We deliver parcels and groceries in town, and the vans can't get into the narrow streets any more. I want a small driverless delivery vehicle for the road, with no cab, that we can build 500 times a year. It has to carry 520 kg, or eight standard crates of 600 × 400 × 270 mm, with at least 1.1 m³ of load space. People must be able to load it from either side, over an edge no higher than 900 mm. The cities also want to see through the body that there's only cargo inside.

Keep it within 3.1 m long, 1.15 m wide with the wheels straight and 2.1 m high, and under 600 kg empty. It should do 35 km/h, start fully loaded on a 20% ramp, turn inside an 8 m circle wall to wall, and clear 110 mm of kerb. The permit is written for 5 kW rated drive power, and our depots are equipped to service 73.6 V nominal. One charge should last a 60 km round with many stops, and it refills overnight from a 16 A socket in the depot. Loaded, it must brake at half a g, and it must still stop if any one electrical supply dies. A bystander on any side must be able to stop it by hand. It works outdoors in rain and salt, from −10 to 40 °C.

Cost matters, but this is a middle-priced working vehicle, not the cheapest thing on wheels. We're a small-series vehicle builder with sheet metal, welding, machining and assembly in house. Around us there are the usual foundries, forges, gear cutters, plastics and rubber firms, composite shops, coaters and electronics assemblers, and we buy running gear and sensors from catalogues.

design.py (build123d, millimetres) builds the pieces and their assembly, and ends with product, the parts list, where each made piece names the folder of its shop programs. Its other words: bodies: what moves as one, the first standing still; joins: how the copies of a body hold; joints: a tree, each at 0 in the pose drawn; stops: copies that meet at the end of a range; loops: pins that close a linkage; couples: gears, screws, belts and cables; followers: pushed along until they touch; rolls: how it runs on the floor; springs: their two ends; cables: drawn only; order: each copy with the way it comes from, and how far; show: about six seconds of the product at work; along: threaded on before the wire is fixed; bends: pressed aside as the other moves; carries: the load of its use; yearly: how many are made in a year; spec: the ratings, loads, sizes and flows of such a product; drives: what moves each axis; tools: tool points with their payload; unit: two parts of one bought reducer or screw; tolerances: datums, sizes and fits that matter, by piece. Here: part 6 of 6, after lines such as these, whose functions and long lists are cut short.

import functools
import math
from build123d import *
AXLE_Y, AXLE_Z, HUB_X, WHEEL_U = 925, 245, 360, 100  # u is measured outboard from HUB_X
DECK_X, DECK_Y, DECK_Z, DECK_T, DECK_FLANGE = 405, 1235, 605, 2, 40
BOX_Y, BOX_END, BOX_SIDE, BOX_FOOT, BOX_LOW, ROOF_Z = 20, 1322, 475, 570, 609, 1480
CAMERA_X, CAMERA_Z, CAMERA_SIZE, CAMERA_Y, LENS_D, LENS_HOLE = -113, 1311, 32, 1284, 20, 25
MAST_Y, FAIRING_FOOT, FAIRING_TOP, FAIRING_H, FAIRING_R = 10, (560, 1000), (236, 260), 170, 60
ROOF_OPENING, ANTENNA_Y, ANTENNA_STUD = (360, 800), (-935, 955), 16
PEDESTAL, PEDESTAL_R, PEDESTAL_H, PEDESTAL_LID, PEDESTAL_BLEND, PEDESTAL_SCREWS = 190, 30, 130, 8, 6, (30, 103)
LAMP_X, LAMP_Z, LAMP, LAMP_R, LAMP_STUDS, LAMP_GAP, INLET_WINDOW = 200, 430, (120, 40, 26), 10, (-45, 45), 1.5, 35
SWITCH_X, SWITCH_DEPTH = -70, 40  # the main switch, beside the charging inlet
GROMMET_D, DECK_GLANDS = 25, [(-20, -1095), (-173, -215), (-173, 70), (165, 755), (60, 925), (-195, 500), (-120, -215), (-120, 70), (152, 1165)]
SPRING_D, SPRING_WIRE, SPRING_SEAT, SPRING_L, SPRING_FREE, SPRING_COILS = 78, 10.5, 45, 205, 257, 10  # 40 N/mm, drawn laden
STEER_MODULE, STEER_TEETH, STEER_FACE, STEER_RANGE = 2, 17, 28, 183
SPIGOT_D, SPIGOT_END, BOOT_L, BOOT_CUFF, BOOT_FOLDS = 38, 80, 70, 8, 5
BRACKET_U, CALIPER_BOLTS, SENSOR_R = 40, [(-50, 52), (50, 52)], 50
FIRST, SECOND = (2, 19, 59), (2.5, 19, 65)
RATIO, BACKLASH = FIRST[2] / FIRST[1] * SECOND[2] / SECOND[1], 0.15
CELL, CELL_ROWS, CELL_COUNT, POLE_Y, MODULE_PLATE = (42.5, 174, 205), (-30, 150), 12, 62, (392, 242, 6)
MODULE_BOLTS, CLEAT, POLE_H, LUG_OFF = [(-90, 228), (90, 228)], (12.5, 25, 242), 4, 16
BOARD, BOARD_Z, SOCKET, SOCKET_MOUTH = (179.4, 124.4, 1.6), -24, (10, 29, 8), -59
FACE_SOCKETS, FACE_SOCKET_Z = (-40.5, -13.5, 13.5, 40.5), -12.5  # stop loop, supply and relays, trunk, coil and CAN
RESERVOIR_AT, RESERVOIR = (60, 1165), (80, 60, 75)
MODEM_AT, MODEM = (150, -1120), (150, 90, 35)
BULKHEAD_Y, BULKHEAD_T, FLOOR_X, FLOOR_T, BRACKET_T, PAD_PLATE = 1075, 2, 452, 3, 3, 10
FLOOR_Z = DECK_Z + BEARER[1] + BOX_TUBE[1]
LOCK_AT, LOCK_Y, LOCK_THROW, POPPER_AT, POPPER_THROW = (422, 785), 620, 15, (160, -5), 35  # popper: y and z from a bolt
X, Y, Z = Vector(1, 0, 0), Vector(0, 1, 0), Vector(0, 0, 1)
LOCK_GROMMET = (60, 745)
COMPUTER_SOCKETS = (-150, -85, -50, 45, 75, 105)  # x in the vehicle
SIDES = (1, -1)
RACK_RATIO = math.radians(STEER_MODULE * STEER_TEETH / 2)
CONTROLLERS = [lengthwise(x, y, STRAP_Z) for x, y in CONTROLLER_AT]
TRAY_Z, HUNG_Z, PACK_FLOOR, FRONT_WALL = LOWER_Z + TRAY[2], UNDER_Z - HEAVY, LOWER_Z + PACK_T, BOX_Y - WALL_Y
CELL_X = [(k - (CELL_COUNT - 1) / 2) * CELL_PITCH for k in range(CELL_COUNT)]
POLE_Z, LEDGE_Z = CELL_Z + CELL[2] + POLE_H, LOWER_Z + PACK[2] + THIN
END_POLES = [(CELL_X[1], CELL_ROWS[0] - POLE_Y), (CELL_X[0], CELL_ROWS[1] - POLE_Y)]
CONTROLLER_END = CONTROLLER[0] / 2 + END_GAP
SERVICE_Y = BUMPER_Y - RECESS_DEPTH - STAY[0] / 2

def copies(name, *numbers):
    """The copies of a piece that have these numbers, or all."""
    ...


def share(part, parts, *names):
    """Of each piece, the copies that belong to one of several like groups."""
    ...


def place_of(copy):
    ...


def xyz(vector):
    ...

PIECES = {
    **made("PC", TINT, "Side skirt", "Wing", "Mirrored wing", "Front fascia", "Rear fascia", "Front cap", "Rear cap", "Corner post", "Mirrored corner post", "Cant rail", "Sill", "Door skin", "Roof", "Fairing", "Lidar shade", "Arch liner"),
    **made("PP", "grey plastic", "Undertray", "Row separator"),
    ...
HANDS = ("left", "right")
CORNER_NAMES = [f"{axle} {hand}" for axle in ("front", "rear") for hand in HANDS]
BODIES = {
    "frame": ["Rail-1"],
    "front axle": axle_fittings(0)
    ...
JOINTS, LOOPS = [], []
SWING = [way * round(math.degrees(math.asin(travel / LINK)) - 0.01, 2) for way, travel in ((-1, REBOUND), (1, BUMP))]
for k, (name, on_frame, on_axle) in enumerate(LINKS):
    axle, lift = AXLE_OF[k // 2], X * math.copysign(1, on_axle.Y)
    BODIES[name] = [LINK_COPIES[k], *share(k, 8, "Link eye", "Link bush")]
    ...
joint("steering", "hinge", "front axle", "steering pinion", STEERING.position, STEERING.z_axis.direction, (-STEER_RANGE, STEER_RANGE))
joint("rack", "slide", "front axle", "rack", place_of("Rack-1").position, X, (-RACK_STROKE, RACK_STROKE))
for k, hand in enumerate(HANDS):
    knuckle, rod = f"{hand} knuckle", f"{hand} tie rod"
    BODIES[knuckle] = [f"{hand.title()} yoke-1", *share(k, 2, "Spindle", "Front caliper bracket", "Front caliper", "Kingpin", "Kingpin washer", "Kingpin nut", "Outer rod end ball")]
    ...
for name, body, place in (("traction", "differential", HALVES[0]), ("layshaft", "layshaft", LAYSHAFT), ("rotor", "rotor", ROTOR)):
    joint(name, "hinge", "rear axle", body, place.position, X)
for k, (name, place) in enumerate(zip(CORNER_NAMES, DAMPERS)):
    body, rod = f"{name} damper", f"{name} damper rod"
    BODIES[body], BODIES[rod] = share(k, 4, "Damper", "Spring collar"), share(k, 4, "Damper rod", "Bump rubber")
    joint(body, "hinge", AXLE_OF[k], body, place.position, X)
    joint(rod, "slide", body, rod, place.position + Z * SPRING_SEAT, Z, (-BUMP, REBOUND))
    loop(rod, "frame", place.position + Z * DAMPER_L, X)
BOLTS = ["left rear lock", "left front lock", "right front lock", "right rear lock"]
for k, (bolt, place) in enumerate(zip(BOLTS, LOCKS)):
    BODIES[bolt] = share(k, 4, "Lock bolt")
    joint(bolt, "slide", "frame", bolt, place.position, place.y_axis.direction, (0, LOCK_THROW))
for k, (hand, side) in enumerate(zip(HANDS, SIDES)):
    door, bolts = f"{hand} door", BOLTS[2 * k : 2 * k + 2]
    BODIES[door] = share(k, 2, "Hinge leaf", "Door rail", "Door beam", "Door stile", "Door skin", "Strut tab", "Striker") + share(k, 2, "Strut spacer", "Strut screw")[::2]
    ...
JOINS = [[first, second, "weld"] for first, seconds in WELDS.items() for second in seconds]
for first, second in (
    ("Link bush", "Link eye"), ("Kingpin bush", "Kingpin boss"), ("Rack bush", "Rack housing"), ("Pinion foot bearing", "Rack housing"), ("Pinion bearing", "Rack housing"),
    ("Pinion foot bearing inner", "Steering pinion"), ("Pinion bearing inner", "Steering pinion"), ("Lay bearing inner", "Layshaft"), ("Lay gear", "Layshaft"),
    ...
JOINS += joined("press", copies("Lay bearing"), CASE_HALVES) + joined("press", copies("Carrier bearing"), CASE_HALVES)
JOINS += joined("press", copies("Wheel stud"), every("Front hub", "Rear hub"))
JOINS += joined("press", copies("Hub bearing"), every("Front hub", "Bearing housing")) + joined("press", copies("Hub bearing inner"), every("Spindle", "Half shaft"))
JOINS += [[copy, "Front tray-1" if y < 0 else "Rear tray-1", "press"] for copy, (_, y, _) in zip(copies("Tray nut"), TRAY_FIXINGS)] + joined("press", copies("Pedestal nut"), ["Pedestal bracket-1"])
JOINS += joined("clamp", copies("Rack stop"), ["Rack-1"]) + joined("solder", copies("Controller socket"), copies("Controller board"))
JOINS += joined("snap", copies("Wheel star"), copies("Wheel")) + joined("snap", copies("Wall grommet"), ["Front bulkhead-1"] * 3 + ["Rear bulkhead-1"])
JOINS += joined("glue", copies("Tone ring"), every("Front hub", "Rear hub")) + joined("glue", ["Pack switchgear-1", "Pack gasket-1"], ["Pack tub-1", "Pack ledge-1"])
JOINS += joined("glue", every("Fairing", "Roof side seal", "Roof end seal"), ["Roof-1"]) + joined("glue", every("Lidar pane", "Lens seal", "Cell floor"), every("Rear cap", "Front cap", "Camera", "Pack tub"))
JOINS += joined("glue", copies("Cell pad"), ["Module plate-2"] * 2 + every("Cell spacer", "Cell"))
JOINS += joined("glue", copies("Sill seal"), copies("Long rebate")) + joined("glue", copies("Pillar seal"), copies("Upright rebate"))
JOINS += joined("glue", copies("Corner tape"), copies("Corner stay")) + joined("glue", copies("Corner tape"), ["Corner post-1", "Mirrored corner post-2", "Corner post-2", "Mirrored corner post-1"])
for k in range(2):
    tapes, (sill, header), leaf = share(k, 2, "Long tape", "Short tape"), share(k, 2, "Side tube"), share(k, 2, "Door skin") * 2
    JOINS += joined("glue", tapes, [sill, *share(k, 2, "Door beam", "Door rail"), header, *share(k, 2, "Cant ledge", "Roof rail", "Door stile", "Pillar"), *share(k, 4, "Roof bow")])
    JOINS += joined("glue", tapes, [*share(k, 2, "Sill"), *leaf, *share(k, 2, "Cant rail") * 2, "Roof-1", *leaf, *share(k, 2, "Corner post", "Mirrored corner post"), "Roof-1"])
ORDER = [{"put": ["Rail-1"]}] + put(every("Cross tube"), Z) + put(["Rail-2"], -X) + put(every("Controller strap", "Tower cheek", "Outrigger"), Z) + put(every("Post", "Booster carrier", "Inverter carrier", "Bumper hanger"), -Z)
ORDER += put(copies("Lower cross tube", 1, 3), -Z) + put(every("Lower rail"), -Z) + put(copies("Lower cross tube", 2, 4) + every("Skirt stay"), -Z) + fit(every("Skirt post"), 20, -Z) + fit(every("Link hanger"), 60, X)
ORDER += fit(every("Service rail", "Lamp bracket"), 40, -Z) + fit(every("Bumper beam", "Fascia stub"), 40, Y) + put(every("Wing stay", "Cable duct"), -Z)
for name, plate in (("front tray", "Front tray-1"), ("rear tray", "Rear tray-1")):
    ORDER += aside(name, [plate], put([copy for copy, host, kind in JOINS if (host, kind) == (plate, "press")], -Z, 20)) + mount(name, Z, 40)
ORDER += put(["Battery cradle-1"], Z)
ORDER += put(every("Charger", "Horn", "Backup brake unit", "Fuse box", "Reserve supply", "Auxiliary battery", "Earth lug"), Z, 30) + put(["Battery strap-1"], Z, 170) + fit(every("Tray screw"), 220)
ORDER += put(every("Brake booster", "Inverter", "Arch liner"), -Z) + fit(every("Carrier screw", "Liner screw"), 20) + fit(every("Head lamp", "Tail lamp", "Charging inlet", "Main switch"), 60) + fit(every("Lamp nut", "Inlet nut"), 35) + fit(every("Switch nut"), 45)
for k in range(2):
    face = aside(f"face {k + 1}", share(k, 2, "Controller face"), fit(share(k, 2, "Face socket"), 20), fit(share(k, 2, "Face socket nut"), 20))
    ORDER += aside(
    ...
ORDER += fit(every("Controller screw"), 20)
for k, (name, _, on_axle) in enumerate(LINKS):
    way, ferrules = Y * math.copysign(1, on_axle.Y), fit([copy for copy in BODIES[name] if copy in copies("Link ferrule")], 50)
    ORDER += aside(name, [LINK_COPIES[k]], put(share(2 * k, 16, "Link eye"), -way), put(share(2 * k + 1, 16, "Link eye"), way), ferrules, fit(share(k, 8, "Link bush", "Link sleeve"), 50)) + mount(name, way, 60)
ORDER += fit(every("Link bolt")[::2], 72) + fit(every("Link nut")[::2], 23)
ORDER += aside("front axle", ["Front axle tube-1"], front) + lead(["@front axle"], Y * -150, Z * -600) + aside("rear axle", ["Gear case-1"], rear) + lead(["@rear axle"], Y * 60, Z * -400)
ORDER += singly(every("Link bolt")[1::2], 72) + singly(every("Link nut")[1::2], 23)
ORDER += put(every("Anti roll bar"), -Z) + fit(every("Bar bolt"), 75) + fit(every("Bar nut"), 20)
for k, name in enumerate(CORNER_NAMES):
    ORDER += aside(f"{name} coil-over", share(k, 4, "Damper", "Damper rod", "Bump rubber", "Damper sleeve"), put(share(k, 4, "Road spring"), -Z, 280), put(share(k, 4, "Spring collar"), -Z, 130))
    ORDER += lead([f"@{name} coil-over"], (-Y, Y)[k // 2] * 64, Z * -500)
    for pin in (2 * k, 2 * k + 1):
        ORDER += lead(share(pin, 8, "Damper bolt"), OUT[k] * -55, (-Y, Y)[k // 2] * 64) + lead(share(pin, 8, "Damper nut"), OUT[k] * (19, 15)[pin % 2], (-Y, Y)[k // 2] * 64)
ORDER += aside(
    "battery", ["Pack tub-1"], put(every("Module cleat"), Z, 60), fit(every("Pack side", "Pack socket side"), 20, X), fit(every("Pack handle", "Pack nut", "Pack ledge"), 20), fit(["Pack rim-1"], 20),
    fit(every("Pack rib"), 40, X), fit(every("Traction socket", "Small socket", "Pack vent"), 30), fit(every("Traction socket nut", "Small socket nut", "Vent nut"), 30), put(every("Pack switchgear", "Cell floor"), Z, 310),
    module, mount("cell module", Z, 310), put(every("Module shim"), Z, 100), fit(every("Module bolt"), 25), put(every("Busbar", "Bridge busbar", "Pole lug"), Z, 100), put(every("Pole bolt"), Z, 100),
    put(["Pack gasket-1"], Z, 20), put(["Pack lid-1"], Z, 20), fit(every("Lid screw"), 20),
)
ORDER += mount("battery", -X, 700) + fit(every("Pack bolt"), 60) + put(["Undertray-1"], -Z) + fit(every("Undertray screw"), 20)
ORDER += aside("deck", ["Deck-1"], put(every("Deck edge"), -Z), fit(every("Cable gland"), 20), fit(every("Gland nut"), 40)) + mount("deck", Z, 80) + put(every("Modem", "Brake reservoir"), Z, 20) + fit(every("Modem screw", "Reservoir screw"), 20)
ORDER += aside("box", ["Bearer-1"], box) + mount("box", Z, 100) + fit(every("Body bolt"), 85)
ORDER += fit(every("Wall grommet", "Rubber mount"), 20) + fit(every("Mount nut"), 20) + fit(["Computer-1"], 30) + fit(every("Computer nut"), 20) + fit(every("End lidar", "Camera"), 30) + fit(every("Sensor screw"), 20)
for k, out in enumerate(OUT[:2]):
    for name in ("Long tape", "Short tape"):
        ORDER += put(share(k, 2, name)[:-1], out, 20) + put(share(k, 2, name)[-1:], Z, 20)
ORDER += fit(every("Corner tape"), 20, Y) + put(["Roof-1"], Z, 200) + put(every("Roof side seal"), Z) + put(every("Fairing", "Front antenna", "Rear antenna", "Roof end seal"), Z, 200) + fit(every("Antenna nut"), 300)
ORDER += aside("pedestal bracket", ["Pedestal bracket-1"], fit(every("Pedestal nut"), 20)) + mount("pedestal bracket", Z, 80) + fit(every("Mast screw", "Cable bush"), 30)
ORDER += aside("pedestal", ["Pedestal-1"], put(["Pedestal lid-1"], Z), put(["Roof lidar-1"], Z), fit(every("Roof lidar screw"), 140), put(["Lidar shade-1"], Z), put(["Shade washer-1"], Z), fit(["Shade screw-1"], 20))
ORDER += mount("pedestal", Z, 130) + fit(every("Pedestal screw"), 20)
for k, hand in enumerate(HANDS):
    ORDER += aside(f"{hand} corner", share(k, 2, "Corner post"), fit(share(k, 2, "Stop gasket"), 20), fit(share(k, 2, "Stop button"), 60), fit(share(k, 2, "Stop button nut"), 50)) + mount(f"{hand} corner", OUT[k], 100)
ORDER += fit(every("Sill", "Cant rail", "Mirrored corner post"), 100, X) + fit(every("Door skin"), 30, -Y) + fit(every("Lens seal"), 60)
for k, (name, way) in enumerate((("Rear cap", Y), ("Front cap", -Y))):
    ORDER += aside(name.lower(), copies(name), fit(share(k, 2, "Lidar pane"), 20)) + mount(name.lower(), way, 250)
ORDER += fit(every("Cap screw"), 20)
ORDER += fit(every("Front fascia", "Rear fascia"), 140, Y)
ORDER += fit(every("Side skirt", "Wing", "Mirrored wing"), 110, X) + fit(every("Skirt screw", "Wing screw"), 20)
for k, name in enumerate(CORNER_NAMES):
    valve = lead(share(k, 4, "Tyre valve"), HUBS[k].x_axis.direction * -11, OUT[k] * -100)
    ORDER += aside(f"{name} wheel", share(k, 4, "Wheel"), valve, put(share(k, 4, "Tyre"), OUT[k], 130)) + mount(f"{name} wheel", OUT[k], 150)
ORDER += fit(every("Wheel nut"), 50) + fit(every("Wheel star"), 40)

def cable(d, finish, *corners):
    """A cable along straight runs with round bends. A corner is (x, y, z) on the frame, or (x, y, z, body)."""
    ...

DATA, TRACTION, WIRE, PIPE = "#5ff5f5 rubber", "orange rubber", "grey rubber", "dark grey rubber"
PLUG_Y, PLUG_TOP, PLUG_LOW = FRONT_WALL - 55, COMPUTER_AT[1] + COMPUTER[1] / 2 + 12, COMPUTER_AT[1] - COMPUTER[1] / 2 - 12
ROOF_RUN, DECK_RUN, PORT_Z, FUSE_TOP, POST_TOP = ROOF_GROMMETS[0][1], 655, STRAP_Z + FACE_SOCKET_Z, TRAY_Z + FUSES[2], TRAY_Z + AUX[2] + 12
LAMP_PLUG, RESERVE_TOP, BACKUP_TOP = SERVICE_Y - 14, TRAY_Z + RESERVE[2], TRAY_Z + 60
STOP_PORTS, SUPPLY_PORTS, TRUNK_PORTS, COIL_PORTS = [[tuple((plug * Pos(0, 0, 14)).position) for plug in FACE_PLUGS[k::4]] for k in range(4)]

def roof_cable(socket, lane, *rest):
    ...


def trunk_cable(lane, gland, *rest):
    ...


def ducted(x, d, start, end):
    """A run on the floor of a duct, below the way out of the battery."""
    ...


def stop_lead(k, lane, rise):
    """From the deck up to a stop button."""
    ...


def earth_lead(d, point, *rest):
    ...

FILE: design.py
# Supply rails
#   Mains: inlet (16 A, 3 x 1.5 mm2) -> fuse in the isolated charger; its earth goes on from the charger's case to a screw of its own in the frame.
#   73.6 V, floating: 23 cells -> 200 A fuse and traction contactor -> inverter (70 A rated, 140 A peak, 35 mm2); -> 30 A fuse and charging contactor
#           -> charger with DC/DC converter (24 A, 6 mm2). The management unit sets the charger by CAN, and stops it for a full, hot or frozen cell.
#           That contactor stays shut for the converter, and opens only if the charge still goes on or, off the mains, for a flat or overheated cell.
#   13.8 V main: DC/DC converter (72 A) and 20 Ah battery -> fuse box (150 A, 25 mm2) -> steering (80 A, twin 16 mm2), brake booster (40 A), computer
#           (14 A with its sensors, modem and locks), front controller (1 A), and by five relays horn (3 A) and driving, brake, left and right lamps (4 A): 142 A.
#   12.8 V reserve: its own cells (50 A), charged one way from the converter -> backup brake unit with both parking motors (30 A), rear controller (1 A).
#           Either rail alone stops the vehicle.
#   Main switch: one pole feeds the coil of the fuse box's main relay (0.5 A), behind which all loads of the main rail lie; the other enables the reserve,
#           which stays on for 10 s more to park. Without the front controller's 12 V or the mains, the management unit opens both contactors.
#   Battery case and inverter are bonded to the frame by their bolts, the rubber-borne rear axle and the 12 V minus by leads.
# Drives and sensors
#   Traction motor: three phases of 35 mm2 and one resolver and thermistor cable from the inverter. Steering actuator: its own driver and sensors, on CAN.
#   Calipers: pipes from the backup brake unit, which the booster feeds; it drives both parking motors and reads the four speed sensors, on CAN from the rear controller.
#   Lidars (Ethernet with supply), camera and antennas (coaxial), modem and door locks hang on the computer; its trunk carries CAN to the chassis.
#   Stop buttons: each controller feeds its coil through one contact of both buttons, past its microcontroller. The front one's coil is the traction
#           contactor's; the rear one's is the run relay of the backup brake unit, which brakes and parks when it drops.
# A cable with several cores is drawn as one. The ties that hold the runs to ducts, tubes and roof every 160 aren't drawn
CABLES = [
    cable(5, DATA, (COMPUTER_SOCKETS[0], PLUG_Y, PLUG_TOP), (COMPUTER_SOCKETS[0], PLUG_Y, 1342), (CAMERA_X, PLUG_Y - 14, 1342), (CAMERA_X, -1205, CAMERA_Z), (CAMERA_X, BOX_Y - CAMERA_Y + CAMERA_SIZE / 2, CAMERA_Z)),
    roof_cable(1, -69, (-69, -430, ROOF_RUN), (-24, -90, 1595), (-24, 110, 1595), (-69, 450, ROOF_RUN), (-69, 1140, ROOF_RUN), (0, 1225, 1452), (0, 1263.5, 1440)),
    roof_cable(2, -61, (-61, -400, ROOF_RUN), (-12, -80, 1560), (-12, 110, 1560), (-30, 410, ROOF_RUN), (0, ANTENNA_Y[1], ROOF_RUN), (0, ANTENNA_Y[1], ROOF_Z - 20)),
    roof_cable(3, 56, (56, -450, ROOF_RUN), (8, -110, 1580), (0, MAST_Y, 1605), (0, MAST_Y, ROOF_Z + FAIRING_H + PEDESTAL_H)),
    roof_cable(4, 64, (64, -1005, ROOF_RUN), (0, ANTENNA_Y[0], ROOF_RUN - 14), (0, ANTENNA_Y[0], ROOF_Z - 20)),
    cable(7, DATA, (COMPUTER_SOCKETS[5], PLUG_Y, PLUG_TOP), (COMPUTER_SOCKETS[5], PLUG_Y, 1360), (70, -1150, 1452), (0, -1185, 1452), (0, -1223.5, 1440)),
    trunk_cable(-99, 1, (*DECK_GLANDS[1], PORT_Z), TRUNK_PORTS[0]),
    trunk_cable(-92.5, 2, (*DECK_GLANDS[2], PORT_Z), TRUNK_PORTS[1]),
    trunk_cable(-86, 5, (*DECK_GLANDS[5], 400), (-235, 465, 330), (-235, 465, FUSE_TOP)),
    trunk_cable(-79.5, 4, (*DECK_GLANDS[4], 530), (DECK_GLANDS[4][0], 981, 530)),
    trunk_cable(-73, 3, (*DECK_GLANDS[3], 530), (95, DECK_GLANDS[3][1], 530)),
    cable(6, DATA, (-66.5, PLUG_Y, PLUG_LOW), (-66.5, PLUG_Y, 720), (*DECK_GLANDS[0], 650), (*DECK_GLANDS[0], 552), (-30, -1165, 530), (50, -1165, 515), (10, -1080, 533, "front axle"), (10, -1047.5, 500.5, "front axle")),
    cable(5, WIRE, (-60, PLUG_Y - 8, PLUG_LOW), (-60, PLUG_Y - 8, 625), (MODEM_AT[0] - MODEM[0] / 2, PLUG_Y - 8, 625)),
    *[cable(4, WIRE, (x, PLUG_Y + 8, PLUG_LOW), (x, PLUG_Y + 8, z), (LOCK_GROMMET[0], PLUG_Y + 8, z), (LOCK_GROMMET[0], -1020, z), (side * 345, -1020, 732), (side * 345, y, 732), (side * (LOCK_AT[0] - 20), y, 732)) for side, x, z, y in ((1, -55, 748, -560), (-1, -60, 742, -640))],
    *[cable(4, WIRE, *[(side * x, BOX_Y + side * y, 742) for x, y in ((LOCK_AT[0] - 20, 40 - LOCK_Y), (370, 40 - LOCK_Y), (370, 40 + LOCK_Y), (LOCK_AT[0] - 20, 40 + LOCK_Y))]) for side in SIDES],
    # inside the controllers: the leads of the four sockets meet in one plug
    *[cable(2, WIRE, *[tuple((box * Pos(at)).position) for at in ((8 - CONTROLLER_END, y, FACE_SOCKET_Z), (SOCKET_MOUTH, y / 4, BOARD_Z + 6))]) for box in CONTROLLERS for y in FACE_SOCKETS],

    # inside the pack: both poles and the sense leads to the switchgear, and on to the sockets
    *[cable(12, TRACTION, (x, y + LUG_OFF, POLE_Z + 20), (x, y + LUG_OFF, 495), (to, -200, 495), (to, -200, PACK_FLOOR + z)) for (x, y), to, z in zip(END_POLES, (-35, 50), (50, 45))],
    cable(8, WIRE, (CELL_X[-1], sum(CELL_ROWS) / 2, POLE_Z + 2), (CELL_X[-1], sum(CELL_ROWS) / 2, 475), (160, -200, 475), (160, -200, PACK_FLOOR + 45)),
    *[cable(12, TRACTION, (x, -205, PACK_FLOOR + 85), (x, -205, z), (-274, -205, z)) for x, z in ((-145, 398), (-120, 412))],
    *[cable(8, finish, (x, y, PACK_FLOOR + 10), (x, y, 470), (-274, y, 470)) for finish, x, y in ((TRACTION, -180, -235), (WIRE, -180, -160))],
    # traction
    *[cable(12, TRACTION, (-312, -205, z), (x - 30, -205, z), (x, -80, 552), (x, 420, 552), (x, 500, z + 115), (-300, 560, z + 115), (-270, 660, z + 115), (-190, 860, z + 122), (-80, 915, z + 122), (-80, 981, z + 122)) for x, z in ((-361, 398), (-347, 412))],
    *[cable(12, TRACTION, (-115, y, 525), (-325, y, 525), (-325, y, 340, "rear axle"), (-212, y, 340, "rear axle")) for y in (1078, 1098, 1118)],
    cable(6, WIRE, (-115, 1136, 525), (-325, 1136, 525), (-325, 1136, 340, "rear axle"), (-212, 1136, 340, "rear axle")),
    cable(9, TRACTION, (-312, -235, 470), (-355, -235, 470), (-355, -450, 400), (-330, -450, 262), (-225, -450, 262)),
    cable(5, WIRE, (-312, -160, 473), (-335, -160, 473), (-335, -190, 535), (COIL_PORTS[0][0], -190, PORT_Z), COIL_PORTS[0]),
    cable(4, WIRE, (-312, -160, 466), (-385, -160, 466), (-385, -490, 400), (-330, -490, 262), (-225, -490, 262)),
    # mains and earth
    cable(8, TRACTION, (0, SERVICE_Y - 30, LAMP_Z), (0, 1235, LAMP_Z), (190, 1170, 540), (200, 730, 540), (240, 660, 553), (240, 540, 553), (361, 520, 420), *ducted(361, 8, 380, -400), (361, -520, 262), (45, -520, 262)),
    earth_lead(8, 0, (45, -384, 280)),
    earth_lead(10, 1, (110, 450, POST_TOP - 6), (79, 450, POST_TOP - 6)),
    earth_lead(8, 2, (100, 640, 300), (110, 740, 255), (110, 850, 290, "rear axle"), (72, 885, 280, "rear axle")),
    # 12 V
    cable(10, WIRE, (20, -366, 258), (20, -335, 258), (334, -335, 258), *ducted(334, 10, -240, 250), (334, 340, 280), (70, 340, 455), (70, 450, 455), (70, 450, POST_TOP)),
    cable(10, WIRE, (0, -366, 274), (0, -325, 274), (345, -325, 274), *ducted(345, 10, -230, 230), (345, 320, 290), (-180, 320, 350), (-180, 395, 350), (-180, 395, FUSE_TOP)),
    cable(10, WIRE, (-79, 450, POST_TOP - 6), (-160, 450, POST_TOP - 6), (-160, 450, FUSE_TOP)),
    cable(10, WIRE, (70, 459, POST_TOP - 6), (70, 530, POST_TOP - 6), (-185, 530, POST_TOP - 6), (-185, 465, 340), (-185, 465, FUSE_TOP)),
    cable(12, WIRE, (-255, 420, 255), (-335, 420, 255), *ducted(-335, 12, 330, -320), (-335, -400, 330), (-20, -560, 450), (-20, -740, 530), (140, -820, 500), (140, -1000, 453, "front axle"), (62, -1000, 453, "front axle")),
    cable(9, WIRE, (-210, 440, FUSE_TOP), (-210, 440, 480), (-80, 560, 530), (-80, 696, 530)),
    cable(5, WIRE, (-185, 375, FUSE_TOP), (-185, 375, 490), (-65, 320, 535), (-65, -195, 535), (SUPPLY_PORTS[0][0], -195, 535), SUPPLY_PORTS[0]),
    # reserve rail
    cable(5, WIRE, (-20, -366, 284), (-20, -315, 284), (357, -315, 300), (357, -230, 218), (357, 230, 218), (357, 366, 262), (265, 366, 262)),
    cable(8, WIRE, (135, 366, 262), (90, 366, 262), (108, 425, 262), (145, 425, 262)),
    cable(5, WIRE, (160, 366, RESERVE_TOP), (160, 366, 535), (-45, 300, 535), (-45, 55, 524), (SUPPLY_PORTS[1][0], 55, 524), SUPPLY_PORTS[1]),
    cable(5, WIRE, COIL_PORTS[1], (COIL_PORTS[1][0], 70, PORT_Z), (-256, 70, 535), (-256, 345, 548), (158, 385, 548), (158, 412, 480), (158, 412, BACKUP_TOP)),
    # main switch: both poles to the fuse box, and the second on to the reserve
    cable(5, WIRE, (SWITCH_X, SERVICE_Y - SWITCH_DEPTH, LAMP_Z), (SWITCH_X, 1235, LAMP_Z), (-166, 1170, 545), (-172, 720, 545), (-142, 660, 545), (-142, 530, 545), (-215, 405, 545), (-215, 405, FUSE_TOP)),
    cable(4, WIRE, (-160, 375, FUSE_TOP), (-160, 375, 310), (145, 375, 310), (145, 375, RESERVE_TOP)),
    # horn and lamps
    cable(4, WIRE, (-225, 361, 245), (-225, 305, 245), (353, 305, 235), *ducted(353, 4, 260, -320), (353, -370, 240), (190, -370, 231), (190, -411, 231)),
    *[cable(4, WIRE, (-245, y, FUSE_TOP), (-245, y, 500), (x, y - 60, 552), (x, -700, 552), (x + 100, -800, 545), (x + 100, -1150, 545), (side * LAMP_X, 45 - LAMP_PLUG, LAMP_Z), (side * LAMP_X, -LAMP_PLUG, LAMP_Z)) for side, x, y in ((1, -268, 375), (-1, -276, 390))],
    *[cable(4, WIRE, (x, 415, FUSE_TOP), (x, 415, z), (side * 150, 540, z), (side * 150, 660, z), (side * 185, 720, z), (side * 175, 1170, z), (side * LAMP_X, LAMP_PLUG - 45, LAMP_Z), (side * LAMP_X, LAMP_PLUG, LAMP_Z)) for side, x, z in ((1, -170, 550), (-1, -235, 552))],
    # stop loop
    *[cable(4, WIRE, port, (*gland, PORT_Z), (*gland, 635), (side * 235, gland[1] + side * 90, DECK_Z + 4), *stop_lead(k, 235, -4)) for k, side, port, gland in zip((1, 0), (-1, 1), STOP_PORTS, DECK_GLANDS[6:])],
    cable(5, WIRE, *stop_lead(1, 222, 4)[::-1], (-222, -700, DECK_Z + 4), (222, -500, DECK_Z + 4), *stop_lead(0, 222, 4)),
    # brake pipes and hoses, speed sensors and parking motors
    cable(6, PIPE, (RESERVOIR_AT[0] + RESERVOIR[0] / 2, RESERVOIR_AT[1], 628), (*DECK_GLANDS[8], 640), (*DECK_GLANDS[8], 540), (DECK_GLANDS[8][0], 788, 535), (95, 788, 530)),
    *[cable(5, PIPE, (85, y, 477), (x, y, 477), (x, 540, 440), (x + 40, 540, 270), (x + 40, 499, 270)) for x, y in ((125, 740), (140, 760))],
]
for side, hand in zip(SIDES, HANDS):
    knuckle, lane = f"{hand} knuckle", 376 + 6 * side
    for d, finish, z, y, top, end in ((5, PIPE, 270, -AXLE_Y, 345, 382), (4, WIRE, 258, side * SENSOR_R - AXLE_Y, AXLE_Z - 3.5 * side, 388)):
        x = lane + 6 * (d == 5)
        run = [(255, 450 + 8 * side, z), (x, 450 + 8 * side, z), *ducted(x, d, 370, -480), (x, -540 - 6 * side, z + 40), (side * 260, -560 - 6 * side, z + 200), (side * 260, -720, z + 220)]
        tail = [(side * 315, -850, 500), (side * 330, y - 20, 500), (side * 335, y, top, knuckle)] if d == 5 else [(side * 325, y - side * 10, 470), (side * 376, y + side * 28, 330, knuckle), (side * 376, y + side * 28, top + 25, knuckle), (side * 368, y, top, knuckle)]
        CABLES.append(cable(d, finish, *run, *tail, (side * end, y, top, knuckle)))
    for k, (d, finish, y, top, end) in enumerate(((5, PIPE, AXLE_Y, 337, 352), (4, WIRE, AXLE_Y + side * 24, 337, 352), (4, WIRE, AXLE_Y + side * 36, 337, 352), (4, WIRE, AXLE_Y + side * SENSOR_R, AXLE_Z, 388))):
        x, z = 220 + 20 * side, 272 - 12 * k
        run = [(x, 499, z), (x, 556 + 6 * side, z), (side * (320 - 8 * k), 556 + 6 * side, z + 40), (side * (320 - 8 * k), 760, 450 - 12 * k), (side * 312, y, 470 - 12 * k)]
        CABLES.append(cable(d, finish, *run, (side * 312, y, top, "rear axle"), (side * end, y, top, "rear axle")))

AXLE_TORQUE = [round(motor * RATIO * 0.95) for motor in (22, 60)]

product = {
    "name": "Autonomous delivery vehicle",
    "yearly": 500,
    "pieces": PIECES,
    "bodies": BODIES,
    "joins": JOINS,
    "joints": JOINTS,
    "loops": LOOPS,
    "stops": [
        *[{"joint": f"{axle} travel", "at": end, "between": share(2 * k, 4, "Damper", "Damper rod")} for k, axle in enumerate(("front", "rear")) for end in SWING],
        *[{"joint": "steering", "at": -side * STEER_RANGE, "between": [stop, "Rack housing-1"]} for side, stop in zip(SIDES, copies("Rack stop"))],
    ],
    "couples": [
        {"follows": "rack", "drive": "steering", "ratio": RACK_RATIO, "between": ["Rack-1", "Steering pinion-1"]},
        *[{"follows": f"rear {hand} wheel", "drive": "traction", "ratio": 1, "between": [gear, "Differential-1"], "unit": True} for hand, gear in zip(HANDS, copies("Side gear"))],
        {"follows": "layshaft", "drive": "traction", "ratio": -SECOND[2] / SECOND[1], "between": ["Layshaft-1", "Final gear-1"]},
        {"follows": "rotor", "drive": "layshaft", "ratio": -FIRST[2] / FIRST[1], "between": ["Motor pinion-1", "Lay gear-1"]},
    ],
    "rolls": {"along": [0, -1, 0], "wheels": [[f"{name} wheel", tyre] for name, tyre in zip(CORNER_NAMES, copies("Tyre"))], "driven_by": "rear left wheel"},
    "followers": [{"joint": f"{hand} popper", "between": share(k, 2, "Popper pin", "Door beam"), "toward": 1} for k, hand in enumerate(HANDS)],
    "bends": [share(k, 4, "Bump rubber", "Damper") for k in range(4)],
    "springs": [
        *[{"copy": copy, "from": [f"{name} damper", xyz(place_of(copy).position)], "to": [f"{name} damper rod", xyz(place_of(copy).position + Z * SPRING_L)]} for name, copy in zip(CORNER_NAMES, copies("Road spring"))],
        # the rack's bellows are clamped at both ends and fold with hardly any force
        *[{"copy": copy, "from": ["front axle", xyz(place_of(copy).position)], "to": ["rack", xyz((place_of(copy) * Pos(0, 0, BOOT_L)).position)]} for copy in copies("Rack boot")],
    ],
    "drives": [
        {"joint": "steering", "by": ["Steering actuator-1", "Steering output-1"], "rated": 36, "peak": 54, "speed": 450},
        {"joint": "traction", "by": ["Motor-1", "Motor rotor-1"], "rated": AXLE_TORQUE[0], "peak": AXLE_TORQUE[1], "speed": 2590, "brake": True},  # the brake is in the rear calipers
        *[{"joint": bolt, "by": share(k, 4, "Door lock", "Lock bolt"), "rated": 100, "peak": 150, "speed": 30} for k, bolt in enumerate(BOLTS)],
    ],
    "tools": [{"on": "Floor-1", "at": [0, BOX_Y, FLOOR_Z + FLOOR_T], "payload_kg": 520}],
    "carries": [{"on": ["Floor-1"], "newtons": 5100}],
    "tolerances": {"together": [["Gear case", "Case cover"]]},
    "cables": CABLES,
    "order": ORDER,
    "show": [
        {"move": {"traction": 216}, "seconds": 1.3},
        {"move": {"steering": -STEER_RANGE, "front travel": 3}, "seconds": 0.6},  # the leaning kingpins lift the axle at lock
        {"move": {"steering": STEER_RANGE}, "seconds": 0.9},
        {"move": {"steering": 0, "front travel": 6, "rear travel": 6}, "seconds": 0.5},
        {"move": {"front travel": 0, "rear travel": 0, **dict.fromkeys(BOLTS, LOCK_THROW)}, "seconds": 0.5},
        {"move": {"left door": 110, "right door": 110}, "seconds": 1.3},
        {"move": {"left door": 0, "right door": 0}, "seconds": 1.1},
        {"move": dict.fromkeys(BOLTS, 0), "seconds": 0.5},
    ],
    "spec": {"size": [1040, 2760, 1860], "grams": 480000, "volts": 73.6, "watts": 5000},
}
